Visit note: tunnel and switch-room operator

The customer inspects gauges, cables and cabinets on foot, in places with dust, damp and spray. They want a ceiling-rail inspection robot with a pan-tilt head for a visible and a thermal camera. We expect to build 100 a year, each with a short trial length of rail.

**Travel**
- At least 0.9 m/s, stopping within 150 mm from full speed. Later tracks will have bends of 1 m radius.
- The trial rail may be 2.1 m long at most and must allow 0.9 m of normal travel. Running into its end at full speed must do no harm.
- The rail hangs from concrete on M10 anchors. Ceiling height can differ by 50 mm between fixings.

**Room and mass**
- Body within 650 x 500 mm in plan. Nothing lower than 900 mm under the ceiling, at any camera angle.
- Robot 35 kg at most, as two people lift it.

**Cameras and sensors**
- Turn without limit at 50 degrees/s. Tilt at 35 degrees/s, with a clear view from straight down to 25 degrees above level.
- Camera interiors stay dry, and the visible camera's window can be cleaned remotely.
- Gas readings, two-way speech and obstacle detection in both directions. Allow 2 kg for further fixed sensors under the body.

**Power**
- 24 V, 105 W with everything working, 8 hours between charges.
- The site charger gives 29 V, 20 A at one point of the track. The robot must connect by itself and be full in 2.5 hours.

**Safety and service**
- A stop button, reached from below, must halt every motion. Robot and cameras then hold their place.
- A failed wheel must not let the robot fall.
- A robot without power must roll by hand.
- Batteries and fuses are changed from below, with the robot on its rail.

## Design

## What the track asks of the robot

I budget 31 kg for the robot: drive bogie 5.8, second bogie 2.5, carriage with batteries 16.4, camera head 6.4. With 2 kg of further sensors, 33 kg moves. At 1.04 m/s that is ½ × 33 × 1.04² = 18 J, to be stopped within 150 mm.

The energy store follows from 105 W: 39 W for electronics and sensors, 20 W for the head's motors, 46 W for travel. One pack of 25.2 V, 20 Ah holds 504 Wh and lasts under 5 h. Two hold 1,008 Wh. With a tenth in reserve, 1,008 × 0.9 / 105 = 8.6 h.

## Gripping a rail that hangs overhead

| Choice | Option | At the brief's limits | Result |
|---|---|---|---|
| Traction | Weight on one driven bogie | 0.9² / (2 × 0.4 × 9.81 × ½) = 206 mm to stop | too long |
| | Weight, all four wheels driven | about 103 mm | four drives to fit |
| | One wheel sprung against the underside | grip independent of weight | chosen |
| Bends | Wheels fixed to the carriage, 200 mm apart | run 5.7° askew at 1 m radius | they scrub |
| | Two swivelling bogies | wheels follow the rail | chosen |
| Holding the cameras | Belt drive with brakes | two more brakes in the head | heavier |
| | Single-start worms | hold without power | chosen |

The friction of 0.4 is my assumption for polyurethane on anodised aluminium.

The rail is a flat hollow section, 100 x 30 mm. Four 50 mm load wheels run on top and eight 28 mm rollers guide its flanks with 0.5 mm play a side. Two more wheels sit 0.8 mm under the rail at the second bogie, and keep it down under braking. Four stainless hooks reach 20 mm over the rail, 3 mm above it, and catch the robot if a wheel fails.

## The sprung drive wheel

The 80 mm wheel sits in an arm, 52 mm ahead of its pivot. Two springs push at 103 mm. Each gives 8.5 N/mm and is pressed 20 mm, so the wheel sees 2 × 8.5 × 20 × 103/52 = 673 N. The arm's own weight takes off about 85 N, which leaves 590 N. After 3.5 mm of tread wear, 360 N remain.

- **Force available:** 0.64 N m × 10 / 0.04 m = 160 N, or about 138 N after losses.
- **Force needed:** rolling resistance of at most 46 W / 1.04 m/s = 44 N, plus 33 N to accelerate at 1 m/s².
- **Speed:** the driver caps the motor at 2,485 rpm. 2,485 rpm / 10 × π × 80 mm = 1.04 m/s, and 0.95 m/s on a worn tyre of 73 mm. With a 12:1 gearbox a worn tyre would fall to 0.84 m/s on near-empty packs, at 21 V. With 10:1 it keeps its 0.95, as the motor still turns at 3,000 × 21/24 = 2,625 rpm.
- **Stopping:** the driver's current limit sets 210 N, which is all that a new tyre grips in the worse direction, where braking eases the wheel off the rail: 0.4 × (590 − 210 × 17/52) = 209 N. 17.8 J / 209 N = 85 mm. Worn, the same sum gives 0.4 × (360 − 127 × 17/52) = 127 N, and 14.9 J / 127 N = 117 mm. Without the cap a worn tyre would run at 1.15 m/s and need 171 mm.

The pivot lies only 17 mm below the rail's underside, so rated traction changes the wheel's load by 138 × 17/52 = 45 N. At rest, each load wheel above the drive carries about (162 + 590) / 2 = 376 N on two 6001 bearings.

A long screw under the arm, turned with a key through the housing's floor, draws the braked wheel over 3 mm off the rail. The robot then rolls by hand.

## Running out of rail

A magnet in the rail trips a limit switch 150 mm before the end absorbers. If that fails, two hydraulic absorbers take 18 J plus 210 N × 0.05 m of drive, about 29 J, against 60 J each. I estimate 670 N at the hooks. One bogie takes it, 177 mm above the middle of its swivel bearings: 119 N m, or 2.9 kN on each of two bearings 41 mm apart, and with the push itself 3.2 kN on the upper one. That sets the swivels.

Threaded rods level each hanger on its own. The two drawn differ by 57 mm in ceiling height: one is a folded hat with two struts, the other a box on a single rod.

On rods alone, an end impact would swing a short rail and bend them. A steel strap of 25 x 4.76 mm therefore runs at 45° from the rail to its own anchor. The 670 N load it with about 950 N, push or pull, and it buckles at 5.9 kN. Its lower foot slides in the rail's slot until it is screwed down, so one length also suits a ceiling 50 mm higher, at 1.5 kN, or lower.

## A head that turns without end

The pan shaft is fixed and the column turns round it. An 18-way slip ring in its bore carries two supplies, RS-485 and two Ethernet links.

Pan and tilt each have the same kind of drive: a NEMA 17 stepper, a 2:1 belt and a 50:1 worm. Allowing 45 % efficiency, 4 N m at the head needs 4 / (100 × 0.45) = 0.09 N m from a 0.4 N m motor. Barrels 20 mm out of balance would ask only 3.2 × 9.81 × 0.02 = 0.6 N m. The worm's lead angle is 4.1°, so it locks while friction stays above 0.07.

Both camera barrels sit on one hollow tilt shaft. Their four 2.5 mm leads pass through it and are potted at its exit, so the barrels form one dry room with desiccant. Inside the column, a free loop of 150 mm takes the tilt with bends no tighter than 19 mm. A small gear motor sweeps a rubber blade over the visible camera's window.

## Making a hundred a year

Folded sheet, milling and turning need no moulds of their own for the large pieces. Constant sections are extruded.

| Pieces | Material | Process |
|---|---|---|
| Rail, column tube, barrels | aluminium 6063-T6 | extruded, sawn, machined |
| Cover panels, vent housings, tray, cradles, control box and lid, belt guard, pickup bracket, sleds | 5052-H32 | laser-cut, folded; cover and control box welded |
| Belly plate, hatch | 5052-H32 | laser-cut |
| Edge beads | 6061-T4 | bent rod, welded on |
| Bogie bases and cheeks, drive-arm plates, spring bridge, pan base, column top, worm brackets, front caps, grip bars, wiper hub | 6061-T6 | milled |
| Coupling plate, column foot, rear caps, wiper arm | 6061-T6 | laser-cut, drilled |
| Hubs, posts, swivel housings, bearing caps, bezel, cable horn | 6061-T6 | turned |
| Shafts, axles, pivot pin | stainless 303 | turned |
| Tyres | TPU | moulded over knurled hubs |
| Worms | 42CrMo4 | turned, hardened, ground, polished |
| Hooks, bearing retainers; mesh shim | stainless 304; 430 | laser-cut; hooks folded, shim ground |
| Hat, struts, end stops; brace strap; angle, brace feet, box | steel S235 | laser-cut, folded; laser-cut; sawn, drilled |
| Pivot bushes; pan locknut | acetal; phosphor bronze | turned |
| Drive springs; wiper spring | spring steel; stainless 304 | coiled |
| Gaskets; boards | EPDM, foam; FR4 | laser-cut; etched |

Motors, gearbox, worm wheels, bearings, belts, cameras, sensors and batteries are bought.

## Building it, and reaching it from below

The bogies go onto the coupling plate, and that onto posts over the tray. The head bolts under the belly and the cover comes down over everything. The robot rolls on from an open rail end, then the end stops go on.

In service, a vent housing drops and draws off. That bares a battery, the fuse behind it once the battery is out, and at one end the control box. The stop button opens a contactor that feeds all four drives: the travel brake closes and the worms hold. The servo's phase lead runs apart from its encoder's, and the cables have slack at the bogies.

## Check against the brief

| Target | Verdict |
|---|---|
| 0.9 m/s | met by the sums, 1.04 new and 0.95 on a worn tyre, also on near-empty packs at 21 V, where the motor's 2,625 rpm stay above the cap of 2,485; to be tested |
| Stop within 150 mm | to be tested; 85 mm new, 117 worn, at friction 0.4 and with the motor capped. The brake's delay and a damp rail must fit into the last 33 mm, and a damp test must set the tyre's wear limit |
| 1 m bends | swivels turn 5.7° of 15°; curved rail to be tested |
| Rail 2.1 m, travel 0.9 m | met, 1.9 and 1.04 |
| End impact | to be tested |
| M10 anchors, 50 mm ceiling difference | met as drawn, 57; other differences need rods of other lengths |
| Plan 650 x 500 | met, 558 x 428 over the edge beads |
| 900 mm under ceiling | met, 800 at the higher ceiling and worst tilt |
| 35 kg | estimated 31; to be weighed |
| Endless pan 50°/s, tilt 35°/s | 60 and 40 planned; motor torque at speed to be tested |
| View to 25° above level | met on the lens axis; the body masks the view from about 31°, so a wide picture loses its top. Whether the buyer can use that is still to be asked; if not, the column must be longer, for which 100 mm are free |
| Dry cameras, spray | to be tested |
| Window cleaning | visible camera: the blade covers the 48 mm window but for 1 mm at its rim; wiping dust without water to be tested. The thermal window has no wiper |
| Gas, speech, obstacles | gas and speech met, by a four-gas module and a speaker with microphone. A ranger at each end looks ahead at belly height; whether its beam covers the camera head, down to 315 mm below, isn't shown. Its angle must be checked, or a lower ranger added |
| 2 kg further sensors | met; four M3 threads on the pan base hold them, and a sealed M12 socket in the belly gives them Ethernet and power. For 8 h new, full packs leave them 1,008 × 0.9 / 8 − 105 = 8 W |
| 24 V, 105 W, 8 h | 8.6 h by the budget, with new packs at their full 29.4 V. 8 h take 105 × 8 / 0.9 = 933 Wh, 93 % of that; what aged packs hold after a charge at 29 V isn't shown. It must be worked out, and larger packs fitted if it is less |
| Self-connecting charge in 2.5 h | 40 Ah / 20 A = 2 h before taper; to be tested |
| Stop and hold | drives cut; worm creep under vibration to be tested |
| Wheel failure | hooks catch after 3 mm; to be tested |
| Rolling by hand, service from below | met; the release clears the wheel by (15 − 8) × 52/103 = 3.5 mm, and battery and fuse come out where the housing was |

Work on the running gear means rolling the robot off the rail to lift its cover, and there it could drop on someone. A lift table therefore goes with every delivery and takes it at the open end. Its cradle is to be two padded beams, which bear the vent housings on both sides of the head. Table and beams aren't in the model yet, and whether the housings' 1.52 mm floors carry the robot's 304 N must be worked out.

Two weak spots stay open. The limit switches' studs pass only 3.5 mm under the charging plate. Play at the keeper wheels can lift them by 0.8 × 325/200 = 1.3 mm, which leaves 2.2 mm for the cover's tolerances: those must be added up, and the switches moved if they come to more. Replacing a barrel lead means breaking its potting, so I have to ask the buyer whether to supply a spare tilt shaft with potted leads.

The release of the model that follows waits for these points and for the tests, sums and answers that the table names.

design.py (build123d, millimetres) builds the pieces and their assembly, and ends with product, the parts list, where each made piece names the folder of its shop programs. Its other words: bodies: what moves as one, the first standing still; joins: how the copies of a body hold; joints: a tree, each at 0 in the pose drawn; stops: copies that meet at the end of a range; couples: gears, screws, belts and cables; followers: pushed along until they touch; springs: their two ends; cables: drawn only; order: each copy with the way it comes from, and how far; show: about six seconds of the product at work; stands: false if it is held, hung or bolted down; mounted: what a wall, door or bench holds; bends: pressed aside as the other moves; yearly: how many are made in a year; spec: the ratings, loads, sizes and flows of such a product; drives: what moves each axis; tools: tool points with their payload. Part 1 of 5:

FILE: design.py
"""Rail-mounted inspection robot: a carriage on two bogies under a ceiling rail, with a pan-tilt head of two cameras."""

import math
from functools import cache

from build123d import *


# ------------------------------------------------------------------ sizes
# Heights count from the belly, which hangs BELLY above the floor. x runs along the rail.
BELLY = 278
PAN, TILT = 14, 41

# Sheet gauges, with the inside radius of their bends
THIN, MEDIUM, THICK, PLATE, HEAVY, SLAB = 1.52, 1.9, 3.04, 4.76, 7.94, 9.53
BEND_R = {THIN: 1.52, MEDIUM: 2.5, THICK: 3.5}
SEAM, RELIEF = 0.2, 0.8  # root gap of a welded corner; how far a bend stops short of the next one
EDGE_BREAK = 0.2  # brushed onto the cut edges of pieces that are too large for the tumbler

# Metric coarse threads: pitch, clearance hole, counterbore and countersink
PITCH = {2.5: 0.45, 3: 0.5, 4: 0.7, 5: 0.8, 6: 1, 8: 1.25, 10: 1.5}
CLEAR = {3: 3.4, 4: 4.5, 5: 5.5, 6: 6.6, 8: 9, 10: 11}
COUNTERBORE = {4: 8, 5: 9.5}
SINK = 2.24  # ISO 10642 head, in diameters
SEAT_GRIP, JOURNAL_GRIP = 0.012, 0.006  # interference of pressed bearing rings: seats N7, journals k5
CLINCH_HOLE = {3: 4.2, 4: 5.4, 6: 8.7}
STANDOFF_HOLE = {3: 4.2, 4: 7.1}
LEAD_IN, RELIEF_AT = 0.5, 0.5  # chamfer at a fit; a locknut's thread runs so far under its bearing

# Track
RAIL_W, RAIL_H, RAIL_Z = 100, 30, 203
RAIL_ENDS = (-760, 1140)  # one length of a longer track, without the splices to the next
RAIL_WALL, RAIL_WEB, GROOVE_W, GROOVE_H = 4, 2.5, 9, 4  # walls and depth
SLOT_MOUTH, SLOT_W, SLOT_H, SLOT_NUT_H = 8.5, 14, 9.5, 8  # T-slot for M8 slot nuts
RAIL_TOP = RAIL_Z + RAIL_H
# The ceiling is no datum: each hanger is levelled on its own rods, and the two stand at different heights over the rail.
HAT_X, HAT_W, HAT_L, HAT_SPAN, HAT_Z, HAT_CEILING = -67, 70, 248, 156, 394, 427
ROD_PITCH, ANCHOR_PITCH = 93, 206
STRUT_Z, STRUT_REACH, STRUT_X, STRUT_WAIST, STRUT_HOLE = 318, 62, 29, 44, 11  # leg, waist and hole
HANGER_X, HANGER_CEILING, ANGLE_LEG, ANGLE_L, ANGLE_PITCH = 620, 484, 38.1, 120, 88
ANGLE_HOLES = [(ANGLE_LEG / 2 + 2, k * ANGLE_PITCH / 2) for k in (-1, 0, 1)]
BOX_W, BOX_H, BOX_L, BOX_WALL = 44.45, 101.6, 44, 3
# A strap to its own anchor holds the rail lengthwise. Its lower foot slides in the T-slot, so that one length suits other ceilings.
BRACE_X, BRACE_W, BRACE_SPAN, BRACE_PIN_Z = 692, 25, 280, 26
BRACE_FOOT, BRACE_SCREWS, BRACE_ANCHOR = (-25, 45), 14, 30  # along a foot, from its pin
BRACE_RISE = HANGER_CEILING - RAIL_TOP - 2 * BRACE_PIN_Z
BRACE_RUN = math.sqrt(BRACE_SPAN ** 2 - BRACE_RISE ** 2)
STOP_L, STOP_W, STOP_H, STOP_HOLES = 60, 158, 38, (22, 46)  # end stops
BUFFER_THREAD, BUFFER_L, BUFFER_NOSE, BUFFER_STROKE, BUFFER_CAP, BUFFER_Y, BUFFER_Z = 20, 110, 15, 50, (17, 10), 61, 20
BUFFER_REACH = BUFFER_NOSE + BUFFER_STROKE + BUFFER_CAP[1]
LIMIT_MAGNET, LIMIT_INSET, LIMIT_Y = (200, 15, 5), 5, 34
DOCK_X, DOCK_L, DOCK_W, DOCK_T, DOCK_RAMP = 820, 50, 48, 3, 20  # charging plate
DOCK_HOLES, DOCK_LEAD, DOCK_LEAD_D = [(-16, 17), (16, -17)], (12, 18), 10
TAG, TAGS = (25, 7, 3), [DOCK_X - 60 - k * 300 for k in range(4)]  # position tags in the groove; the first marks the dock

# Cover
HALF_L, HALF_W, CORNER = 275, 210, 46
SIDE_X, END_Y = HALF_L - CORNER, HALF_W - CORNER
SKIRT_Z, BROW_Z, DECK_Z, EAVE_Z, ROOF_Z, BEVEL = 62, 146, 188, 233, 266, 29
POD_X = 157
POD_Y, POD_LIP, DECK_NOTCH = 88, 14, 35  # inner edge of the pods, and room for the bogies to swivel and the belt guard to rise
ARCH_X, ARCH_R, NOTCH_W, NOTCH_H, BEAD_D, BEAD_R = 103, 25, 100, 5, 4, 6
ANTENNA_AT, LIMIT_SWITCH = (200, 120), ((30, 12, 8), (225, LIMIT_Y), 90)
STUD_L, SHORT_STUD_L = 12, 10  # clinch studs M4; the limit switches stand on short ones, which pass under the charging plate

# Vent housings
BELLY_X, RECESS, HOUSING_GAP = 92, 12, 0.8
FACE_X, FACE_Y = HALF_L - RECESS, END_Y - RECESS
FACE_TOP = 78  # behind the cover's skirt
VENT_W, VENT_Z, VENT_PITCH = 4.5, (8, 47), 9
SIDE_VENTS, END_VENTS = (121, 9), (31.5, 11)  # first slot, count
SENSOR_Z, SENSOR_THREAD = 25, 30  # ultrasonic sensor M30 x 1.5
HOUSING_SCREW_Z, SIDE_SCREW_X, END_SCREW_Y = 54, 194, 117
FLOOR_VENT_D, FLOOR_VENT_PITCH, FLOOR_VENTS, FLOOR_VENTS_AT = 4, 10, (4, 9), (146, 127)  # a field of holes on each side: along and across, and its middle
GRIP, GRIP_Z, GRIP_PITCH, GRIP_EDGE = (90, 15, 10), 57.5, 70, 1  # the bar over the sensor, by which a housing is drawn off
KEY_HOLE, HOUSING_DROP = 12, 18  # for the key of the wheel's release, and as a drain

# Frame
STANDOFF_L = 10
TRAY_INSET = THIN + STANDOFF_L - MEDIUM
TRAY_Z, TRAY_TOP, TRAY_GATES = PLATE + MEDIUM, 68, {(1, 1): 24, (1, -1): 24, (-1, 1): 24, (-1, -1): 84}  # how far each end wall is open, to each side
SENSOR_LANE = (140, 36)  # start and width of the floor's notches, through which the obstacle sensors drop with their housings
COUPLING_Z, COUPLING_W, COUPLING_END, COUPLING_WINDOW = 100, 160, 40, (112, 104, 25)
FRAME_POST_D, COVER_POST_D, POST_THREAD = 16, 12.7, 15
FRAME_POSTS = [(i * 30, j * 68) for i in (1, -1) for j in (1, -1)]
COVER_POSTS = [(i * 215, j * 188) for i in (1, -1) for j in (1, -1)]
BELLY_SCREWS = [(i * 66, j * 186) for i in (1, -1) for j in (1, -1)]
HEAD_BOLTS = [(i * 59, j * 59) for i in (1, -1) for j in (1, -1)]
CABLE_WELL, PANEL_HOLE, PANEL_NUT_ROOM = 48, 22.3, 34  # 22 mm panel devices, IEC 60947-5-1
STOP_AT, DOME_AT = (-62, 150), (0, -160)
SWITCH_AT = (62, 150)
SENSOR_SOCKET_AT = (-68, -138)  # for further sensors under the body
DOME_SCREWS = [(DOME_AT[0] + i * 28, DOME_AT[1]) for i in (1, -1)]

# Equipment (a unit with two ears has length, width and height, its place on the tray and its turn)
# Two batteries, crosswise so that they balance, and the control box hang in three bays over windows in the tray, and are reached from below with the robot on its rail.
BAY_X, BAY_Y, BAY, BAY_TOP = 168, 107, (152, 136), 87
BAYS = [(1, -BAY_Y), (1, BAY_Y), (-1, -BAY_Y)]  # the end of the robot, and the bay's middle as that end has it
BAY_NUTS = [(i * 30, j * 50) for i in (1, -1) for j in (1, -1)]
CRADLE_X, CRADLE_L, CRADLE_W, CRADLE_WINDOW = 140, 170, 132, (92, 50, 12)
CRADLE_FEET = [(i * 78, j * 58) for i in (1, -1) for j in (1, -1)]
BATTERY, BATTERY_WELL, BATTERY_LUG = (146, 130, 84), 9, 10
SOCKET, SOCKET_NOSE, FUSE = ((44, 24, 18), (130, -BAY_Y), 90), (30, 14, 13), ((50, 22, 30), (70, -95), 90)  # one of each to a battery; the socket stands clear of the servo's swing
EAR = 7
UNITS = {"Servo driver": ((84, 70, 32), (0, 134), 90), "Router": ((80, 56, 26), (0, -118), 0),
         "Computer": ((88, 76, 30), (-160, -130), 0), "Head junction": ((60, 24, 18), (52, 0), 90),
         "Gas sensor": ((44, 28, 40), (-213, -36), 0), "Speaker": ((44, 28, 44), (-213, -68), 0)}
JUNCTION_PORTS, M12_STUB, M12_THREAD = [(k * 19, 0) for k in (-1, 0, 1)], 10, 8  # IEC 61076-2-101
CONTACTOR = ((36, 36, 40), (46, 0), 90)
PILLAR_L, SEAL_WASHER, LID_LEDGE, LID_H, LID_GASKET, LID_GASKET_FITTED = 55, 1, 5.5, 12, 5, 3.4
LID_Z = THIN + SEAL_WASHER + PILLAR_L
CASE = (136, 120, LID_Z - LID_GASKET_FITTED)
ENTRY, ENTRY_OPENING = ((84, 28, 15), (0, 30), 0), (78, 18)
ENTRY_PORTS = [(14 * (k - 2.5), j * 5) for j in (-1, 1) for k in range(6)]
BOARD_T, BOARD_STANDOFF = 1.6, 6
IO_BOARD, IO_BOARD_X = (80, 90), -19
IO_HOLES = [(i * 35, j * 40) for i in (1, -1) for j in (1, -1)]
IO_PLUGS = {"supply": (-16, 37), "coil": (1, 37), "drive": (17, 37), "stop": (33, 29), "servo": (33, 16), "rear": (33, 2), "gas": (33, -11), "head": (33, -26.5),
            "router": (22, -13), "computer": (22, -27), "front": (-33, -12), "reader": (-33, -26)}

# Bogies (x points to the robot's end, and the swivel axis is at the origin)
BOGIE_X = 100
BASE_Z, BASE_T, REBATE, BASE_X, TONGUE = 114, 12, 2, (-47, 42), (62, 21)
BASE_WINDOW, BASE_WINDOW_Y = (36, 28, 7), 40
ROLLER_D, ROLLER_W, ROLLER_X = 28, 12, 36
ROLLER_PLAY, KEEPER_PLAY, WHEEL_FLOAT = 0.5, 0.8, 0.2  # the first two take up the rail's tolerance and its bends
CHEEK_T, NECK, SHOULDER_Z = 12, 19, 210
CHEEK_Y = (RAIL_W + ROLLER_D - CHEEK_T) / 2 + ROLLER_PLAY
CHEEK_SCREWS = (-36, -3, 30)
WHEEL_D, WHEEL_W, WHEEL_Y, HUB_D, HUB_RIB = 50, 20, 29, 38, 2
HUB_LAND = 1.5  # a hub stands out of its tyre on both sides: the mould centres it and shuts on it there
AXLE_Z, KEEPER_Z = RAIL_TOP + WHEEL_D / 2, RAIL_Z - WHEEL_D / 2 - KEEPER_PLAY
CHEEK_WINDOW, CHEEK_THREADS, BEARING_LIP, AXLE_THREAD = (-3, 147), (13, 12), 24, 12
HOOK_X, HOOK_Y, HOOK_Z = 45, 30, (236, 262)
HOOK_SCREWS = [(i * 11.5, 242.5) for i in (1, -1)]
WHEEL_BEARING, SWIVEL_BEARING = (12, 28, 8), (20, 37, 9)  # 6001, 71904
SWIVEL_FLANGE, SWIVEL_NECK, SWIVEL_PCD, SWIVEL_TOP, SWIVEL_SPAN = (46, 4), 25, 35, 101, 50
SEAT_D, SEAT_FLANGE, SEAT_PCD = 46, (72, 6), 59
PICKUP_Z, PICKUP_L, PICKUP_SPAN, PICKUP_W = 146, 82, 62, 102
PICKUP_FEET = [(i * 25, j * 43) for i in (1, -1) for j in (1, -1)]
COLLECTOR_X, READER_X, PICKUP_PITCH = 15, -26, 28
CONTACT_Y, CONTACT_PRESS = 7, 1.5

# Travel drive
DRIVE_D, DRIVE_W, DRIVE_HUB_D = 80, 36, 68
DRIVE_Z = RAIL_Z - DRIVE_D / 2
PIVOT, PIVOT_D, BUSH_D = (-52, 186), 10, 14
ARM_Y, ARM_T = 22, 10
# Belt 16 AT5-375 on two pulleys of 32 teeth: it pulls 220 N at the rated force and 510 N under the brake, and its teeth bear 750.
BELT_SPAN, BELT_DROP, BELT_SLOT, BELT_W = 107.5, 12, 3, 16
MOTOR_AT = (BELT_SPAN * math.cos(math.radians(BELT_DROP)), DRIVE_Z - BELT_SPAN * math.sin(math.radians(BELT_DROP)))
HUB_HOLES, HUB_HOLE_D, WHEEL_BORE_D = (42, 6, 30), 14, 12.03
PULLEY_D, PULLEY_FLANGE, PULLEY_Y, PULLEY_W = 49.7, 54, 33, 21
GUARD_ENDS, GUARD_W, GUARD_H, GUARD_SCREWS, GUARD_SPACER = (-30, BELT_SPAN + 31), 60, 23, (50, 68), 23  # along the belt, from the wheel
MOTOR_SQUARE, MOTOR_PILOT, MOTOR_PCD, MOTOR_SHAFT = 60, 50, 70, 14  # 60 mm servo flange
GEARBOX_L, SERVO_L, BRAKE_L, ENCODER_L, GEAR_RATIO = 74, 62, 28, 24, 10
BRIDGE_X, BRIDGE_Z = (43, 67), (162, 175)
BRIDGE_SCREWS = [(x, sum(BRIDGE_Z) / 2) for x in (49, 61)]
SPRING_AT, SPRING_D, SPRING_WIRE, SPRING_COILS, SPRING_FREE, SPRING_SEAT = (51, 12), 15, 2.2, 13, 72, 2  # together they press the wheel on with 590 N
HEAD_SLOT, BRIDGE_THREAD, BUSH_BORE = 4, 12, PIVOT_D + 0.1
BRIDGE_SEAT_SLOT, BRIDGE_HOLE, BRIDGE_HOLE_AT = 4, 10, (SPRING_AT[0] + 0.3, 0)  # the bridge swings, so its seats and its hole leave room
SPRING_L = BRIDGE_Z[0] - BASE_Z + 2 * SPRING_SEAT
SLEEVE, SLEEVE_HEAD = (5.3, 8, 39), (7.5, 5)  # a screwed-down sleeve guides each spring; its screw's head stops the arm with the wheel 3.8 lower
POST_TOP = (SPRING_AT[0] + SLEEVE_HEAD[0] / 2 - PIVOT[0], PIVOT[1] - (BASE_Z - SPRING_SEAT + SLEEVE[2] + SLEEVE_HEAD[1]))  # from the pivot: ahead, below
ARM_SWING = round(math.degrees(math.atan2(*POST_TOP[::-1]) - math.asin((PIVOT[1] - BRIDGE_Z[0] - SPRING_SEAT) / math.hypot(*POST_TOP))), 2)
# Release: a long screw stands seated under the base, and its locked nut clear over the bridge. That gap lets the wheel rise 3.5 mm as the treads flatten and wear,
# and the springs then still press it on with 360 N. Fifteen turns out, with a key through the housing's floor, draw the braked wheel 3 mm off the rail and hold it there,
# so that a robot without power rolls by hand.
RELEASE_AT, RELEASE_L, RELEASE_GAP, RELEASE_TURNS = (SPRING_AT[0], 0), 90, 8, 15
KEY_W, KEY_DEPTH, KEYWAY_TO = 4, 2.5, 7.8  # DIN 6885 for a shaft of 12
KEYS = ((0, 20), (PULLEY_Y + PULLEY_W / 2, 18))  # middle along the drive shaft, length

# Pan base and column
FLANGE, FLANGE_T, DRUM_D, DRUM_H, FLAT_X, FLAT_W = 148, 6, 136, 55, 70, 80
FLAT_HOLES = [(i * 12, z) for i in (1, -1) for z in (-18, -42)]
FLAT_THREAD, HUB_THREAD, SHAFT_FLANGE_T, HUB_DISC_T, CAP_LIP = 6, 9, 7, 6, 26
RING_FLANGE, RING_BORE, RING_GASKET, RING_Z = (44, 2.4), 22.5, 1, 0.8  # the slip ring stands on its squeezed gasket
DRAIN_W, DRAIN_H = 8, 2.5  # two channels in the base's top empty the cable well
PAN_SEAL_D, PAN_NUT, NOTCH = 40, (44, 7), (4, 4)
WELL_D, WELL_TOP, SHAFT_SPIGOT, SHAFT_PCD, RING_PCD = 124, 9, 28, 48, 35
COLUMN, COLUMN_X, COLUMN_R, COLUMN_WALL, COLUMN_TOP, COLUMN_FOOT, TOP_T = (130, 96), 12, 5, 5, -63, -244, 8
TIE_RODS = [(COLUMN_X + i * 58.5, j * 41.5) for i in (1, -1) for j in (1, -1)]  # their dome nuts, undone from below, free the foot alone
TIE_ROD_L, TIE_CHANNEL, TUBE_NUT_ROOM = 194, 5, (9, 3.6)  # a nut on each rod holds the tube against the top, and lies in a pocket of the foot
DOWELS, DOWEL = [(x, j * (COLUMN[1] - COLUMN_WALL) / 2) for x, j in ((-30, 1), (40, -1))], (3, 8)  # in both ends of the tube
PAN_BEARING, TILT_BEARING, WORM_BEARING = (35, 47, 7), (20, 32, 7), (5, 16, 5)  # 6807, 6804, 625
PAN_BEARING_Z, PAN_WORM_Z = (-33, -62), -85
HUB_TUBE, HUB_NECK, HUB_PCD, HUB_TOP = 58, 84, 70, -19
TILT_Z = -185
CAP_SPIGOT, CAP_FLANGE, CAP_PCD, CAP_Y, SPOT_FACE, TILT_FLOAT = 54, (72, 3), 63, 38.5, (73, 0.5), 0.2
CAP_SCREW_ANGLES = (45, 135, 215, 325)  # uneven, so that a cap fits with its groove down only
TILT_PIN, TILT_PIN_R, TILT_GROOVE, TILT_GROOVE_ARC = (5, 14), 21, (6, 4), 184  # a pin in each barrel hub stops the tilt 93 degrees from level
TILT_WORM_Y, SHAFT_END, SHAFT_BORE = -23, 67, 12
FLAT_L, PAN_BORE, SWIVEL_BORE = 6, 14, 12
# The barrels' four leads leave the tilt shaft through a horn. They are potted in its throat, core by core: that grips them, and shuts the dry barrels off from the column,
# which breathes. From there to a clip under the column's top they hang free for 150 mm, and bend to no less than 19 mm (7.5 diameters) over the whole tilt.
HORN_Y, HORN_D, HORN_SPIGOT, HORN_THROAT, HORN_HOLE = 29, 17, 12, 7, 9
HORN_Z, HORN_NECK_Z, POTTING_Z, HORN_BELL, HORN_FLARE, HORN_LIP = (6.5, 23), 13, 12, 18, 34, 1.2  # from the tilt axis; radius and angle of its bell
LEAD_D, LEAD_PITCH, LOOP_R, LOOP_CLIP, LOOP_CLIP_X, LOOP_CLIP_TAB = 2.5, 2.6, 20, (6.4, 9.2, 6), 3, (9, 1.2)
HATCH, HATCH_OPENING, HATCH_Z, BREATHER_Z = (80, 126), (62, 110), -158, -232  # in the column's back
HATCH_SCREWS = [(i * 35, j * 50) for i in (1, -1) for j in (1, 0, -1)] + [(0, j * 59) for j in (1, -1)]  # along all four edges, so that the gasket is pressed all round
HEAD_BOARD, HEAD_HOLES = (60, 104), [(i * 25, j * 30) for i in (1, -1) for j in (1, -1)]  # on the hatch
HEAD_PLUGS = {"supply": (-15, 4), "drive": (-3, 4), "pan": (16, 4), "tilt": (-10, -28), "wiper": (9, -28), "lamp": (23, -40),
              "zoom": (9, -37), "thermal": (-10, -37), "zoom link": (9, -46), "thermal link": (-10, -46)}

# Worm drive of pan and tilt (on its bracket z runs along the worm, y to the wheel and x to the motor)
# The mesh is set at assembly, and again when it has worn. The pan's bracket slides under two screws that lie behind its motor, within reach of a key through the hatch.
# The tilt's stands on a shim that is cut too thick and ground to measure: a new one brings the worm up to 0.4 closer, which takes out 0.3 of backlash.
MODULE, TEETH, WORM_PD, WORM_L, BACKLASH = 1, 50, 14, 20, 0.02  # 0.05 degrees at the axis
WORM_LEAD, WHEEL_PD = math.pi * MODULE, MODULE * TEETH
CENTRES, WHEEL_FACE, WHEEL_BOSS, WHEEL_BORE = (WORM_PD + WHEEL_PD) / 2, 10, (34, 8), 22
LUG_IN, LUG_OUT, BRACKET_END, BRACKET_SIDE, BRACKET_TOP = 17, 23, -25, 14, 10
MESH_SHIM, MESH_SHIM_STOCK, MESH_HOLE, FLOAT_SHIM = 0.8, 1.21, 6, 0.3  # the last is picked to take the end float out of the worm's bearings
BRACKET_FOOT = TILT_Z - CENTRES - COLUMN_FOOT - MESH_SHIM
GAP_Y, STEPPER_SLOT, WORM_BORE, WORM_NECK = -9, 1.6, 12, 8
STEPPER_AT, NEMA_SQUARE, NEMA_HOLES, NEMA_PILOT = (38.4, -4.5), 42, 31, 22  # NEMA 17; belt GT2 of 126 mm
GT2_SMALL, GT2_LARGE, GT2_Z, GT2_W = 9.7, 19.9, 27, 14  # 16 and 32 teeth
FOOT_SCREWS, SIDE_SCREWS, SIDE_SCREW_Y, PAN_BRACKET_FOOT = (-8, 2), (-19, 12), -32, 38
BRACKET_THREADS = (6, 11)
RETAINER_SCREWS = [(i * 7.5, -13) for i in (1, -1)]

# Barrels. On a barrel z is the line of sight, y is up and x points away from the column.
BARREL_D, BARREL_W, BARREL_BLEND, BARREL_Y, BARREL_Z = 98, 88, 12, 105, (-115, 76)
BARREL_WALL, BARREL_FLAT, PORT_D = 3, 6, 8
PORTS = [(i * 25, j * 35.5) for i in (1, -1) for j in (1, -1)]
FRONT_T, GASKET_T, GASKET_FITTED = 10, 1.5, 1.2
BARREL_HUB_D, HUB_SPIGOT = 52, 25
DOG, DOG_HOLE = (3.5, 2.5), 3.6  # ISO 4028 M5: its point stands in the shaft and keeps the barrel on
PURGE_SCREWS, DESICCANT = (50, -40), (40, 10)  # the closed barrels are flushed with dry gas through two screws each
HUB_SCREWS = [(i * 17, j * 10) for i in (1, -1) for j in (1, -1)]
SLED_SCREWS = (-84, -69, 16, 31)
SLED_W, SLED_WEB, CAMERA_W, CAMERA_Z = 32, (-59, 6), 50, (-30, 70)
CAMERA_SCREWS = [(j * 9, z) for j in (1, -1) for z in (-24, -4)]
WINDOW_D, WINDOW_Y, LAMP_D, LAMP_Y = 48, 4, 16, -33
CAP_EDGE, BEZEL_T = 1.5, 3
WINDOW_LEDGE, LAMP_BORE, BEZEL_THREAD, PORT_THREAD = 4, 13, 6, 9
GERMANIUM_D, BEZEL_D, BEZEL_BORE, BEZEL_PCD = 36, 66, 32, 52

# Wiper (x runs along the arm, and heights count from the cap's face). The arm rocks on a pin in its hub, and a spring under its tail lays the blade on with 1.4 N.
WIPER_Y, WIPER_L, WIPER_PARK, WIPER_SWEEP = 39, 72, -18, 115
WIPER_NOSE, WIPER_ORING, WIPER_GLAND, GLAND_LEAD_IN = 8, 1.5, (10.4, 2.1), 0.3  # the motor's plain nose passes the cap in an O-ring, squeezed 20 %
WIPER_EARS, WIPER_EAR, WIPER_THREAD = 21, (7, 3), 6  # two screws from inside take its torque
WIPER_HUB_X, WIPER_HUB_W, WIPER_HUB_Z = (-11.5, 9), 10, (0.5, 13.5)
WIPER_BORE, WIPER_SLOT, WIPER_FLOOR, WIPER_SCREW_Z = 3.02, 3.3, 6.5, 3.5
WIPER_PIN_AT, WIPER_PIN_D, WIPER_PIN_HOLE, WIPER_TAIL, WIPER_BACK = (5.5, 10.5), 2, 2.1, (-11, 8), 13
WIPER_SPRING_AT, WIPER_SPRING_D, WIPER_SPRING_WIRE, WIPER_SPRING_COILS, WIPER_SPRING_FREE, WIPER_POCKET = (-8, 2), 4, 0.4, 6, 10.5, 4.3
WIPER_SPRING_L = WIPER_TAIL[1] - WIPER_SPRING_AT[1]
WIPER_LIFT = round(math.degrees((WIPER_TAIL[1] - WIPER_FLOOR) / (WIPER_PIN_AT[0] - WIPER_TAIL[0])), 1)
BLADE_X, BLADE_H, BLADE_BACK, BLADE_LIP = (12, 68), 4, (2.8, 1.8), 0.5  # section

# ------------------------------------------------------------------ features
CUT = Mode.SUBTRACT
UP, DOWN = (Align.CENTER, Align.CENTER, Align.MIN), (Align.CENTER, Align.CENTER, Align.MAX)


def top(z):
    return Plane.XY.offset(z)


def under(z):
    """A face that looks down: its x is the piece's x, its y the piece's -y."""
    return Plane((0, 0, z), (1, 0, 0), (0, 0, -1))


def facing_x(x, sign=1):
    """A face that looks along x: its x is sign times the piece's y, its y the piece's z."""
    return Plane((x, 0, 0), (0, sign, 0), (sign, 0, 0))


def facing_y(y, sign=1):
    """A face that looks along y: its x is -sign times the piece's x, its y the piece's z."""
    return Plane((0, y, 0), (-sign, 0, 0), (0, sign, 0))


def flipped(points):
    return [(x, -y) for x, y in points]


def ring(pcd, count, start=0):
    return [(pcd / 2 * math.cos(a), pcd / 2 * math.sin(a)) for k in range(count) for a in [math.radians(start + 360 * k / count)]]


def rod(plane, points, d, length, mode=Mode.ADD):
    """Round bosses that stand on a plane."""
    with Locations(plane), Locations(*points):
        Cylinder(d / 2, length, align=UP, mode=mode)


def holes(plane, points, d, depth):
    rod(plane.offset(-depth), points, d, depth, CUT)


def funnel(plane, points, mouth, throat, depth):
    with Locations(plane), Locations(*points):
        Cone(throat / 2, mouth / 2, depth, align=DOWN, mode=CUT)


def seat(plane, points, d, depth):
    """Bores that fit, with their lead-in."""
    holes(plane, points, d, depth)
    funnel(plane, points, d + 2 * LEAD_IN, d, LEAD_IN)


def tapped(plane, points, d, depth):
    """Blind threads, drilled three pitches deeper."""
    core, drilled = round(d - PITCH[d], 1), depth + 3 * PITCH[d]
    holes(plane, points, d, depth)
    blind(plane, points, core, drilled)


def blind(plane, points, d, depth):
    holes(plane, points, d, depth)
    funnel(plane.offset(-depth), points, d, 0, 0.3 * d)


def countersunk(plane, points, d, depth):
    holes(plane, points, CLEAR[d], depth)
    funnel(plane, points, SINK * d, CLEAR[d], (SINK * d - CLEAR[d]) / 2)


def counterbored(plane, points, d, depth):
    holes(plane, points, CLEAR[d], depth)
    holes(plane, points, COUNTERBORE[d], d + 0.5)


def block(x, y, z, mode=Mode.ADD):
    """A box between three pairs of limits."""
    with Locations(tuple((a + b) / 2 for a, b in (x, y, z))):
        Box(*(abs(b - a) for a, b in (x, y, z)), mode=mode)


def both(half):
    return (-half, half)


def outline(plane, corners, radius=0):
    """A closed sketch; a corner may bring its own radius as a third number."""
    with BuildSketch(plane) as sketch:
        Polygon(*(c[:2] for c in corners), align=None)
        for x, y, *own in corners:
            if r := own[0] if own else radius:
                fillet(sketch.vertices().sort_by_distance((x, y, 0))[0], r)
    return sketch.sketch


def broken(steps, edge=LEAD_IN):
    """Breaks the square outside corners of an outline of (diameter, z); a third number is that corner's own chamfer."""
    points, corners = [Vector(s[0] / 2, s[1]) for s in steps], []
    hand = sum(a.cross(b).Z for a, b in zip(points, points[1:] + points[:1]))
    for k, here in enumerate(points):
        back, on = (points[k - 1] - here).normalized(), (points[(k + 1) % len(points)] - here).normalized()
        size = steps[k][2] if len(steps[k]) > 2 else edge * (here.X > 0 and abs(back.dot(on)) < 0.01 and on.cross(back).Z * hand > 0)
        corners += [here + back * size, here + on * size] if size else [here]
    return [(round(2 * c.X, 3), round(c.Y, 3)) for c in corners]


def turned(*steps, edge=LEAD_IN):
    revolve(outline(Plane.XZ, [(d / 2, z) for d, z in broken(steps, edge)]), Axis.Z)


def edges_of(face):
    return list(zip(face, face[1:] + face[:1]))


def normal_of(face):
    return sum((a.cross(b) for a, b in edges_of(face)), Vector()).normalized()


def common_edge(face, other):
    """The numbers of the two edges by which two faces meet, if they do."""
    for i, (a, b) in enumerate(edges_of(face)):
        way = (b - a).normalized()
        for j, ends in enumerate(edges_of(other)):
            low, high = sorted((p - a).dot(way) for p in ends)
            if all((p - a).cross(way).length < 1e-6 for p in ends) and min(high, (b - a).length) - max(low, 0) > 1:
                return i, j


def sheet(faces, folds, t, outward, welded_to=()):
    """Folded sheet. faces: outlines on its outer skin, the first looking outward; folds: (face, flange) pairs.
    Faces that meet without a fold, here or in welded_to, are set back for a corner weld. Gives the roots of those welds."""
    faces, r = [[Vector(p) for p in f] for f in faces], BEND_R[t]
    if normal_of(faces[0]).dot(Vector(outward)) < 0:
        faces[0].reverse()
    for root, flange in folds:
        (a, b), (c, d) = (edges_of(faces[f])[k] for f, k in zip((root, flange), common_edge(faces[root], faces[flange])))
        if (b - a).dot(d - c) > 0:
            faces[flange].reverse()
    normals, flats, roots = [normal_of(f) for f in faces], [], []

    def convex(root, flange):
        a, b = edges_of(faces[root])[common_edge(faces[root], faces[flange])[0]]
        return normals[root].cross(normals[flange]).dot(b - a) > 0

    for k, (face, normal) in enumerate(zip(faces, normals)):
        setback, welded = [0] * len(face), []
        for n, other in enumerate(faces + [[Vector(p) for p in f] for f in welded_to]):
            if n != k and (edge := common_edge(face, other)):
                half = math.tan(math.acos(min(abs(normal.dot(normal_of(other))), 1)) / 2)
                folded = (k, n) in folds or (n, k) in folds
                setback[edge[0]] = (r + t * convex(k, n)) * half if folded else t * half + SEAM / 2
                welded += [] if folded else [edge[0]]
        inward = [normal.cross(b - a).normalized() for a, b in edges_of(face)]
        flat = []
        for i, corner in enumerate(face):
            c = inward[i - 1].dot(inward[i])
            flat.append(corner + (inward[i - 1] * (setback[i - 1] - c * setback[i]) + inward[i] * (setback[i] - c * setback[i - 1])) / (1 - c * c))
        flats.append(flat)
        roots += [Edge.make_line(*(p - normal * t for p in edges_of(flat)[i])) for i in welded]
        extrude(Face(Wire.make_polygon(flat)), t, dir=-normal)
    for root, flange in folds:
        i, j = common_edge(faces[root], faces[flange])
        (a, b), ends = edges_of(flats[root])[i], edges_of(flats[flange])[j]
        way, normal = (b - a).normalized(), normals[root]
        bent = [common_edge(faces[root], faces[f if r0 == root else r0])[0] for r0, f in folds if root in (r0, f)]
        first, last = (RELIEF * ((i + step) % len(flats[root]) in bent) for step in (-1, 1))
        low, high = sorted((p - a).dot(way) for p in ends)
        a, b = a + way * max(low, first), a + way * min(high, (b - a).length - last)
        axis = Axis(a - normal * (r + t), way) if convex(root, flange) else Axis(a + normal * r, -way)
        revolve(Face(Wire.make_polygon([a, b, b - normal * t, a - normal * t])), axis, normal.get_angle(normals[flange]))
    return roots


def square_rims(shortest):
    """Where a cut meets the skin at a square edge, but for the fine steps beside bend reliefs."""
    normals, steps = {}, [v for edge in edges() if edge.length < RELIEF / 16 for v in edge.vertices()]
    for face in faces():
        for edge in face.edges():
            normals.setdefault(edge, []).append(face.normal_at(edge @ 0.5))
    return [edge for edge, (a, *b) in normals.items() if b and abs(a.dot(b[0])) < 0.5 and edge.length > shortest and not any(v in steps for v in edge.vertices())]


def break_cut_edges(t, size, roots=()):
    """Chamfers both rims of every cut in sheet of that thickness, the long ones first. The roots of welds and the ends of bends stay square."""
    for shortest in (8 * t, 4 * t):
        if size and (rims := [rim for rim in square_rims(shortest) if all(root.distance_to(rim @ 0.5) > size for root in roots)]):
            chamfer(rims, size)


def strip(path, width, t, outward):
    """A strip, centred on y, whose outer skin follows a path of (x, z)."""
    faces = [[(*a[:1], -width / 2, a[1]), (*b[:1], -width / 2, b[1]), (*b[:1], width / 2, b[1]), (*a[:1], width / 2, a[1])] for a, b in zip(path, path[1:])]
    sheet(faces, [(k, k + 1) for k in range(len(faces) - 1)], t, outward)


def hat(length, span, height, width, t):
    """A top hat with its feet on z = 0; span and height are measured inside."""
    strip([(-length / 2, 0), (-span / 2, 0), (-span / 2, height), (span / 2, height), (span / 2, 0), (length / 2, 0)], width, t, (0, 0, -1))


def wall(a, b, z0, z1):
    return [(*a, z0), (*b, z0), (*b, z1), (*a, z1)]


def mirrored(face, x=1, y=1):
    return [(p[0] * x, p[1] * y, p[2]) for p in face]


def pan_of(length, width, height, t):
    """An open box with its floor's underside on z = 0."""
    plan = [(length / 2, width / 2), (-length / 2, width / 2), (-length / 2, -width / 2), (length / 2, -width / 2)]
    sheet([[(*p, 0) for p in plan], *(wall(a, b, 0, height) for a, b in edges_of(plan))], [(0, k) for k in (1, 2, 3, 4)], t, (0, 0, -1))


def ears(unit):
    """Where the two ears of a unit lie."""
    (length, _, _), (x, y), turn = unit
    return [(x + u, y + v) for u, v in ring(length + 2 * EAR, 2, turn)]


# ------------------------------------------------------------------ track
@cache
def rail_section():
    """Across the rail, its underside on y = 0: three chambers, a groove for the position tags and a T-slot."""
    with BuildSketch() as section:
        RectangleRounded(RAIL_W, RAIL_H, 1.5, align=(Align.CENTER, Align.MIN))
        inner, outer = SLOT_W / 2 + RAIL_WEB, RAIL_W / 2 - RAIL_WEB
        with Locations(*((s * (inner + outer) / 2, RAIL_H / 2) for s in (1, -1))):
            RectangleRounded(outer - inner, RAIL_H - 2 * RAIL_WALL, 2, mode=CUT)
        RectangleRounded(GROOVE_W, 2 * GROOVE_H, 0.5, mode=CUT)
        with Locations((0, GROOVE_H + RAIL_WEB)):
            RectangleRounded(SLOT_W, RAIL_H - RAIL_WALL - SLOT_H - GROOVE_H - 2 * RAIL_WEB, 2, align=(Align.CENTER, Align.MIN), mode=CUT)
        with Locations((0, RAIL_H - RAIL_WALL - SLOT_H / 2)):
            RectangleRounded(SLOT_W, SLOT_H, 0.5, mode=CUT)
        with Locations((0, RAIL_H)):
            Rectangle(SLOT_MOUTH, 3 * RAIL_WALL, mode=CUT)
    return section.sketch


@cache
def make_rail():
    with BuildPart() as rail:
        extrude(facing_x(RAIL_ENDS[0]) * rail_section(), RAIL_ENDS[1] - RAIL_ENDS[0], dir=(1, 0, 0))
        chamfer(rail.faces().filter_by(Axis.X).edges(), EDGE_BREAK)
        holes(under(0), flipped((DOCK_X + x, y) for x, y in DOCK_HOLES), 4, RAIL_WALL)
        holes(under(0), [(DOCK_X + DOCK_LEAD[0], -DOCK_LEAD[1])], DOCK_LEAD_D, RAIL_WALL)
    return rail.part


@cache
def make_ceiling_hat():
    """Its feet lie against the ceiling."""
    with BuildPart() as part:
        height = HAT_CEILING - HAT_Z - THICK
        hat(HAT_L, HAT_SPAN - 2 * THICK, height, HAT_W, THICK)
        holes(top(THICK), ring(ANCHOR_PITCH, 2), CLEAR[10], THICK)
        holes(top(height + THICK), ring(ROD_PITCH, 2), CLEAR[10], THICK)
    return part.part


@cache
def make_rail_strut():
    """Its foot stands on the rail and its head hangs on a rod; its waist passes between the load wheels."""
    with BuildPart() as part:
        height = STRUT_Z - RAIL_TOP
        strip([(0.5, 0), (STRUT_X, 0), (STRUT_X, height), (STRUT_REACH, height)], HAT_W, THICK, (0, 0, -1))
        for s in (1, -1):
            waist = [(s * HAT_W / 2, height - 9), (s * STRUT_WAIST / 2, height - 23), (s * STRUT_WAIST / 2, -1), (s * HAT_W, -1), (s * HAT_W, height - 9)]
            extrude(outline(facing_x(0), waist), STRUT_REACH, both=True, mode=CUT)
        holes(top(height + THICK), [(ROD_PITCH / 2, 0)], CLEAR[10], THICK)
        holes(top(THICK), [(STRUT_HOLE, 0)], CLEAR[8], THICK)
    return part.part


@cache
def make_ceiling_angle():
    with BuildPart() as part:
        block((0, ANGLE_LEG), both(ANGLE_L / 2), (0, PLATE))
        block((0, PLATE), both(ANGLE_L / 2), (0, ANGLE_LEG))
        holes(top(PLATE), ANGLE_HOLES, CLEAR[10], PLATE)
    return part.part


@cache
def make_brace_foot():
    """One shape serves both ends: two screws hold it on the rail, or an anchor under the ceiling. Its y runs along the rail."""
    with BuildPart() as part:
        block((0, ANGLE_LEG), BRACE_FOOT, (0, PLATE))
        block((0, PLATE), BRACE_FOOT, (0, ANGLE_LEG))
        holes(top(PLATE), [(ANGLE_HOLES[0][0], y) for y in both(BRACE_SCREWS)], CLEAR[8], PLATE)
        holes(top(PLATE), [(ANGLE_HOLES[0][0], BRACE_ANCHOR)], CLEAR[10], PLATE)
        countersunk(facing_x(0, -1), [(0, BRACE_PIN_Z)], 8, PLATE)  # flush, to pass between the load wheels
    return part.part


@cache
def make_rail_brace():
    with BuildPart() as part:
        with BuildSketch(), Locations((BRACE_SPAN / 2, 0)):
            SlotCenterToCenter(BRACE_SPAN, BRACE_W)
        extrude(amount=PLATE)
        holes(top(PLATE), [(0, 0), (BRACE_SPAN, 0)], CLEAR[8], PLATE)
    return part.part


@cache
def make_hanger_box():
    with BuildPart() as part:
        with BuildSketch(Plane.YZ):
            RectangleRounded(BOX_W, BOX_H, 2 * BOX_WALL)
            RectangleRounded(BOX_W - 2 * BOX_WALL, BOX_H - 2 * BOX_WALL, BOX_WALL, mode=CUT)
        extrude(amount=BOX_L / 2, both=True)
        holes(top(BOX_H / 2), [(0, 0)], CLEAR[10], BOX_WALL)
        holes(under(-BOX_H / 2), [(0, 0)], CLEAR[8], BOX_WALL)
    return part.part


@cache
def make_end_stop():
    with BuildPart() as part:
        strip([(STOP_L, 0), (0, 0), (0, STOP_H)], STOP_W, THICK, (0, 0, -1))
        holes(top(THICK), [(x, 0) for x in STOP_HOLES], CLEAR[8], THICK)
        holes(facing_x(THICK), [(y, BUFFER_Z) for y in both(BUFFER_Y)], BUFFER_THREAD + 0.5, THICK)
    return part.part


# ------------------------------------------------------------------ cover
DECK_X, DECK_Y = HALF_L - BEVEL, END_Y + BEVEL
ROOF_X, ROOF_Y = POD_X - BEVEL, HALF_W - BEVEL
HALF_SIDE = [(ARCH_X, HALF_W, 0), (ARCH_X, HALF_W, SKIRT_Z), (SIDE_X, HALF_W, SKIRT_Z), (SIDE_X, HALF_W, DECK_Z), (POD_X, HALF_W, DECK_Z), (POD_X, HALF_W, EAVE_Z)]
SIDE_WALL = HALF_SIDE + mirrored(HALF_SIDE, x=-1)[::-1]
CORNER_WALL = [(SIDE_X, HALF_W, SKIRT_Z), (HALF_L, END_Y, SKIRT_Z), (HALF_L, END_Y, BROW_Z), (DECK_X, DECK_Y, DECK_Z), (SIDE_X, HALF_W, DECK_Z)]
END_WALL = wall((HALF_L, -END_Y), (HALF_L, END_Y), SKIRT_Z, BROW_Z)
BROW = [(HALF_L, -END_Y, BROW_Z), (HALF_L, END_Y, BROW_Z), (DECK_X, DECK_Y, DECK_Z), (DECK_X, -DECK_Y, DECK_Z)]
HALF_DECK = [(DECK_X, DECK_Y, DECK_Z), (SIDE_X, HALF_W, DECK_Z), (POD_X, HALF_W, DECK_Z)]
DECK = HALF_DECK + mirrored(HALF_DECK, y=-1)[::-1]
ROOF = [(ROOF_X, POD_Y, ROOF_Z), (ROOF_X, ROOF_Y, ROOF_Z), (-ROOF_X, ROOF_Y, ROOF_Z), (-ROOF_X, POD_Y, ROOF_Z)]
SIDE_BEVEL = [(ROOF_X, ROOF_Y, ROOF_Z), (POD_X, HALF_W, EAVE_Z), (-POD_X, HALF_W, EAVE_Z), (-ROOF_X, ROOF_Y, ROOF_Z)]
END_BEVEL = [(ROOF_X, POD_Y, ROOF_Z), (POD_X, POD_Y, EAVE_Z), (POD_X, HALF_W, EAVE_Z), (ROOF_X, ROOF_Y, ROOF_Z)]
POD_END = wall((POD_X, POD_Y), (POD_X, HALF_W), DECK_Z - THIN, EAVE_Z)


def either_end(*faces):
    return [mirrored(f, x=s) for f in faces for s in (1, -1)]


@cache
def make_side_panel(edge=EDGE_BREAK):
    with BuildPart() as panel:
        roots = sheet([SIDE_WALL, *either_end(CORNER_WALL)], [(0, 1), (0, 2)], THIN, (0, 1, 0), [SIDE_BEVEL, *either_end(END_WALL, BROW, DECK, POD_END)])
        with BuildSketch(facing_y(HALF_W)):  # the round corners of both arches
            with Locations(*((x, SKIRT_Z - ARCH_R / 2) for x in both(ARCH_X + ARCH_R / 2))):
                Rectangle(ARCH_R, ARCH_R)
            with Locations(*((x, SKIRT_Z - ARCH_R) for x in both(ARCH_X + ARCH_R))):
                Circle(ARCH_R, mode=CUT)
        extrude(amount=-THIN)
        break_cut_edges(THIN, edge, roots)
    return panel.part


@cache
def make_end_panel(edge=EDGE_BREAK):
    with BuildPart() as panel:
        roots = sheet([BROW, END_WALL, DECK], [(0, 1), (0, 2)], THIN, (1, 0, 1), [mirrored(f, y=s) for f in (SIDE_WALL, CORNER_WALL) for s in (1, -1)])
        block((HALF_L - THIN, HALF_L), both(NOTCH_W / 2), (SKIRT_Z, SKIRT_Z + NOTCH_H), CUT)
        with BuildSketch(top(DECK_Z)), Locations((POD_X, 0)):
            RectangleRounded(2 * DECK_NOTCH, 2 * POD_Y - 8, 10)
        extrude(amount=-THIN, mode=CUT)
        break_cut_edges(THIN, edge, roots)
        holes(top(DECK_Z), COVER_POSTS[:2], CLEAR[6], THIN)  # oversize for M5: the cover is a weldment
        holes(top(DECK_Z), [ANTENNA_AT], 12.5, THIN)
        holes(top(DECK_Z), ears(LIMIT_SWITCH), 4, THIN)
    return panel.part


@cache
def make_pod_cap(edge=EDGE_BREAK):
    with BuildPart() as cap:
        lip = wall((ROOF_X, POD_Y), (-ROOF_X, POD_Y), ROOF_Z - POD_LIP, ROOF_Z)
        roots = sheet([ROOF, SIDE_BEVEL, *either_end(END_BEVEL, POD_END), lip], [(0, 1), (0, 2), (0, 3), (2, 4), (3, 5), (0, 6)], THIN, (0, 0, 1), [SIDE_WALL])
        break_cut_edges(THIN, edge, roots)
    return cap.part


@cache
def bead_path():
    """Centre line of the bead, from the notch in one end round a side to the other."""
    out = BEAD_D / 2
    skew, z, corner_r = out * math.tan(math.pi / 8), SKIRT_Z + out, BEND_R[THIN] + THIN + out
    half = [((HALF_L + out, NOTCH_W / 2, z), 0), ((HALF_L + out, END_Y + skew, z), corner_r), ((SIDE_X + skew, HALF_W + out, z), corner_r),
            ((ARCH_X - out, HALF_W + out, z), ARCH_R + out), ((ARCH_X - out, HALF_W + out, out), BEAD_R)]
    return [(Vector(s * p[0], p[1], p[2]), r) for s, order in ((1, 1), (-1, -1)) for p, r in half[::order]]


@cache
def make_edge_bead():
    corners = bead_path()
    with BuildPart() as bead:
        with BuildLine() as path:
            start = corners[0][0]
            for (before, _), (here, r), (after, _) in zip(corners, corners[1:], corners[2:]):
                back, on = (before - here).normalized(), (after - here).normalized()
                reach = r / math.tan(math.radians(back.get_angle(on)) / 2)
                Line(start, here + back * reach)
                TangentArc(here + back * reach, start := here + on * reach, tangent=-back)
            Line(start, corners[-1][0])
        with BuildSketch(Plane(corners[0][0], z_dir=(0, 1, 0))):
            Circle(BEAD_D / 2)
        sweep(path=path.wire())
    return bead.part


def housing_screw_planes(inset=0):
    """The six screws of a vent housing, on its skin or that far inside it."""
    spots = [((SIDE_SCREW_X, HALF_W), (0, 1)), ((SIDE_X + 13, HALF_W - 13), (1, 1)), ((FACE_X, END_SCREW_Y), (1, 0))]
    return [Plane((x, s * y, HOUSING_SCREW_Z), z_dir=(u, s * v, 0)).offset(-inset) for (x, y), (u, v) in spots for s in (1, -1)]


GRIP_SCREWS = [(y, GRIP_Z) for y in both(GRIP_PITCH / 2)]


@cache
def make_vent_housing(edge=EDGE_BREAK):
    rim, start = SKIRT_Z - HOUSING_GAP, ARCH_X + HOUSING_GAP
    half = [(BELLY_X, HALF_W), (SIDE_X, HALF_W), (HALF_L, END_Y), (FACE_X, FACE_Y)]
    floor = [(*p, 0) for p in half + flipped(half)[::-1]]
    side, corner, reveal = wall((start, HALF_W), half[1], 0, rim), wall(half[1], half[2], 0, rim), wall(half[2], half[3], 0, rim)
    face = wall(half[3], (FACE_X, -FACE_Y), 0, FACE_TOP)
    with BuildPart() as housing:
        sheet([floor, face, *(mirrored(f, y=s) for f in (side, corner, reveal) for s in (1, -1))], [(0, 1), (0, 2), (0, 3), (0, 4), (0, 5), (4, 6), (5, 7)], THIN, (0, 0, -1))
        with BuildSketch(facing_y(0, -1)):  # the sides follow the cover's arches
            with Locations((start, rim)):
                Rectangle(2 * ARCH_R, 2 * ARCH_R)
            with Locations((start + ARCH_R, rim - ARCH_R)):
                Circle(ARCH_R, mode=CUT)
            with Locations(*((SIDE_VENTS[0] + k * VENT_PITCH, sum(VENT_Z) / 2) for k in range(SIDE_VENTS[1]))):
                SlotOverall(VENT_Z[1] - VENT_Z[0], VENT_W, rotation=90)
        extrude(amount=HALF_W, both=True, mode=CUT)
        with BuildSketch(facing_x(FACE_X)):
            with Locations(*((y, sum(VENT_Z) / 2) for k in range(END_VENTS[1]) for y in both(END_VENTS[0] + k * VENT_PITCH))):
                SlotOverall(VENT_Z[1] - VENT_Z[0], VENT_W, rotation=90)
            with Locations((0, SENSOR_Z)):
                Circle(SENSOR_THREAD / 2 + 0.25)
        extrude(amount=-THIN, mode=CUT)
        holes(top(THIN), [(BOGIE_X + RELEASE_AT[0], 0)], KEY_HOLE, THIN)
        with BuildSketch(), Locations(*((FLOOR_VENTS_AT[0], y) for y in both(FLOOR_VENTS_AT[1]))):
            with GridLocations(FLOOR_VENT_PITCH, FLOOR_VENT_PITCH, *FLOOR_VENTS):
                Circle(FLOOR_VENT_D / 2)
        extrude(amount=THIN, mode=CUT)
        for plane in housing_screw_planes():
            holes(plane, [(0, 0)], CLEAR[5], THIN)  # oversize for M4: the holes lie across bends
        break_cut_edges(THIN, edge)
        holes(facing_x(FACE_X), GRIP_SCREWS, CLINCH_HOLE[4], THIN)  # square-edged, for the clinch nuts to bite
    return housing.part

@cache
def make_grip_bar():
    length, width, height = GRIP
    with BuildPart() as bar:
        with BuildSketch():
            RectangleRounded(length, width, 2)
        extrude(amount=height)
        chamfer(bar.faces().sort_by(Axis.Z)[-1].edges(), GRIP_EDGE)
        counterbored(top(height), ring(GRIP_PITCH, 2), 4, height)
    return bar.part


# ------------------------------------------------------------------ frame
def belly_holes(z, depth):
    holes(top(z), [(0, 0)], CABLE_WELL, depth)
    holes(top(z), [STOP_AT, SWITCH_AT], PANEL_HOLE, depth)
    holes(top(z), [DOME_AT], 12, depth)
    holes(top(z), [SENSOR_SOCKET_AT], 16.5, depth)
    holes(top(z), DOME_SCREWS, CLEAR[4], depth)


@cache
def make_belly_plate():
    with BuildPart() as plate:
        with BuildSketch():
            RectangleRounded(2 * (BELLY_X - HOUSING_GAP), 2 * (HALF_W - THIN - HOUSING_GAP), 2)
        extrude(amount=PLATE)
        chamfer(plate.faces().filter_by(Axis.Z).edges(), EDGE_BREAK)
        belly_holes(PLATE, PLATE)
        holes(top(PLATE), BELLY_SCREWS, CLEAR[4], PLATE)
        holes(top(PLATE), HEAD_BOLTS, CLEAR[6], PLATE)
        countersunk(under(0), FRAME_POSTS, 5, PLATE)
    return plate.part


CRADLE_STUDS = [(end * (CRADLE_X + y), end * (middle + x)) for end, middle in BAYS for x, y in CRADLE_FEET]
UNIT_STUDS = [p for unit in UNITS.values() for p in ears(unit)] + [(end * x, end * y) for end in (1, -1) for x, y in ears(FUSE)]


@cache
def make_tray():
    """Its walls stand behind the vents and keep the spray out; at one end they part for the gas sensor and the speaker. It drains through its windows."""
    x, y, diagonal = FACE_X - TRAY_INSET, HALF_W - TRAY_INSET, SIDE_X + HALF_W - TRAY_INSET * math.sqrt(2)
    quarter = [(diagonal - y, y), (x, diagonal - x)]
    half = quarter + flipped(quarter)[::-1]
    floor = [(*p, PLATE) for p in half + [(-u, -v) for u, v in half]]
    side, corner = (wall(a, b, PLATE, TRAY_TOP) for a, b in (((y - diagonal, y), quarter[0]), quarter))
    ends = [mirrored(wall(quarter[1], (x, gate), PLATE, TRAY_TOP), i, j) for (i, j), gate in TRAY_GATES.items()]
    walls = [mirrored(corner, i, j) for i in (1, -1) for j in (1, -1)] + ends + [side, mirrored(side, y=-1)]
    with BuildPart() as tray:
        sheet([floor, *walls], [(0, k + 1) for k in range(len(walls))], MEDIUM, (0, 0, -1))
        belly_holes(TRAY_Z, MEDIUM)
        holes(top(TRAY_Z), [STOP_AT], PANEL_NUT_ROOM, MEDIUM)  # the stop button clamps the belly plate alone
        holes(top(TRAY_Z), FRAME_POSTS + COVER_POSTS, CLEAR[5], MEDIUM)
        holes(top(TRAY_Z), BELLY_SCREWS, CLINCH_HOLE[4], MEDIUM)
        holes(top(TRAY_Z), HEAD_BOLTS, CLINCH_HOLE[6], MEDIUM)
        holes(top(TRAY_Z), CRADLE_STUDS + UNIT_STUDS, 4, MEDIUM)
        with BuildSketch(top(PLATE)):
            with Locations(*((end * BAY_X, end * middle) for end, middle in BAYS)):
                RectangleRounded(*BAY, 6)
            with Locations(*((end, 0) for end in both(x))):
                RectangleRounded(2 * (x - SENSOR_LANE[0]), SENSOR_LANE[1], 8)
        extrude(amount=MEDIUM, mode=CUT)
        for turn in (0, 180):
            for plane in housing_screw_planes(TRAY_INSET):
                holes(Plane(Rot(0, 0, turn) * plane.location), [(0, 0)], STANDOFF_HOLE[4], MEDIUM)
    return tray.part


def post(d, length):
    with BuildPart() as part:
        turned((0, 0), (d, 0), (d, length), (0, length))
        for end in (top(length), under(0)):
            tapped(end, [(0, 0)], 5, POST_THREAD)
    return part.part


@cache
def make_frame_post():
    return post(FRAME_POST_D, COUPLING_Z - SLAB - TRAY_Z)


@cache
def make_cover_post():
    return post(COVER_POST_D, DECK_Z - THIN - TRAY_Z)


SEAT_SCREWS = [(x + u, v) for x in both(BOGIE_X) for u, v in ring(SEAT_PCD, 4, 45)]


@cache
def make_coupling_plate():
    """Carries the whole body between the two swivels."""
    quarter = [(45, COUPLING_W / 2), (BOGIE_X + COUPLING_END, COUPLING_END - 6)]
    half = quarter + flipped(quarter)[::-1]
    with BuildPart() as plate:
        extrude(outline(Plane.XY, half + [(-x, -y) for x, y in half], 15), SLAB, dir=(0, 0, 1))
        with BuildSketch():
            RectangleRounded(*COUPLING_WINDOW)
        extrude(amount=SLAB, mode=CUT)
        holes(top(SLAB), ring(2 * BOGIE_X, 2), SEAT_D + 0.4, SLAB)
        holes(top(SLAB), SEAT_SCREWS, 5, SLAB)
        countersunk(top(SLAB), FRAME_POSTS, 5, SLAB)
    return plate.part


def on_cradle(points, middle=-BAY_Y):
    """Places over the tray as the cradle of that bay has them: it stands across the robot."""
    return [(y - middle, CRADLE_X - x) for x, y in points]


def bay_nuts(middle):
    return [(BAY_X + x, middle + y) for x, y in BAY_NUTS]


@cache
def make_cradle():
    """Bridges a window of the tray; a battery or the control box hangs under its top."""
    height = BAY_TOP - TRAY_Z
    with BuildPart() as part:
        hat(CRADLE_L, BAY[1], height, CRADLE_W, MEDIUM)
        holes(top(MEDIUM), CRADLE_FEET, CLEAR[5], MEDIUM)  # oversize for M4: the holes lie across bends
        holes(top(height + MEDIUM), on_cradle(bay_nuts(-BAY_Y)), CLINCH_HOLE[4], MEDIUM)
        holes(top(height + MEDIUM), on_cradle(ears(SOCKET)), 4, MEDIUM)
        with BuildSketch(top(height)), Locations(*on_cradle([SOCKET[1]])):
            RectangleRounded(SOCKET_NOSE[0] + 2, SOCKET_NOSE[1] + 2, 1)
        extrude(amount=MEDIUM, mode=CUT)
        with BuildSketch(facing_x(0)), Locations((0, (height + MEDIUM) / 2)):
            RectangleRounded(*CRADLE_WINDOW)
        extrude(amount=CRADLE_L / 2, both=True, mode=CUT)
    return part.part


IO_PLACE = Pos(IO_BOARD_X, 0) * Rot(0, 0, -90)
IO_STANDOFFS = [tuple((IO_PLACE * Pos(*hole)).position)[:2] for hole in IO_HOLES]
ENTRY_WALL = facing_x(-CASE[0] / 2, -1)
BOX_STUDS = ears(CONTACTOR)
LID = tuple(size + 2 * LID_LEDGE for size in CASE[:2])


@cache
def make_control_box():
    """It hangs by its floor, and its corners are welded shut. The plugs pass the opening in the wall toward the middle, which a split frame closes round their cables."""
    with BuildPart() as case:
        pan_of(*CASE, THIN)
        holes(top(THIN), BAY_NUTS, CLEAR[4], THIN)
        holes(top(THIN), BOX_STUDS, 4, THIN)
        holes(top(THIN), IO_STANDOFFS, STANDOFF_HOLE[3], THIN)
        holes(ENTRY_WALL, ears(ENTRY), 4, THIN)
        with BuildSketch(ENTRY_WALL), Locations(ENTRY[1]):
            RectangleRounded(*ENTRY_OPENING, 1)
        extrude(amount=-THIN, mode=CUT)
    return case.part


@cache
def make_box_lid():
    """It closes the box with its back: its rim points down, so that water drips off and none stands at the gasket."""
    with BuildPart() as lid:
        pan_of(*LID, LID_H, THIN)
        holes(top(THIN), BAY_NUTS, CLEAR[4], THIN)
    return lid.part


@cache
def make_lid_gasket():
    with BuildPart() as gasket:
        with BuildSketch():
            RectangleRounded(CASE[0] + 4.8, CASE[1] + 4.8, 1)
            RectangleRounded(CASE[0] - 10, CASE[1] - 10, 3, mode=CUT)
        extrude(amount=LID_GASKET)
    return gasket.part


def bare_board(size, mounting):
    with BuildPart() as board:
        with BuildSketch():
            Rectangle(*size)
            with Locations(*mounting):
                Circle(1.6, mode=CUT)
        extrude(amount=BOARD_T)
    return board.part


@cache
def make_io_board():
    return bare_board(IO_BOARD, IO_HOLES)


@cache
def make_head_board():
    return bare_board(HEAD_BOARD, HEAD_HOLES)


# ------------------------------------------------------------------ bogies
CHEEK_MID, CHEEK_OUT, CHEEK_FOOT = CHEEK_Y + CHEEK_T / 2, CHEEK_Y + CHEEK_T, BASE_Z - REBATE
SPRINGS = [(SPRING_AT[0], y) for y in both(SPRING_AT[1])]
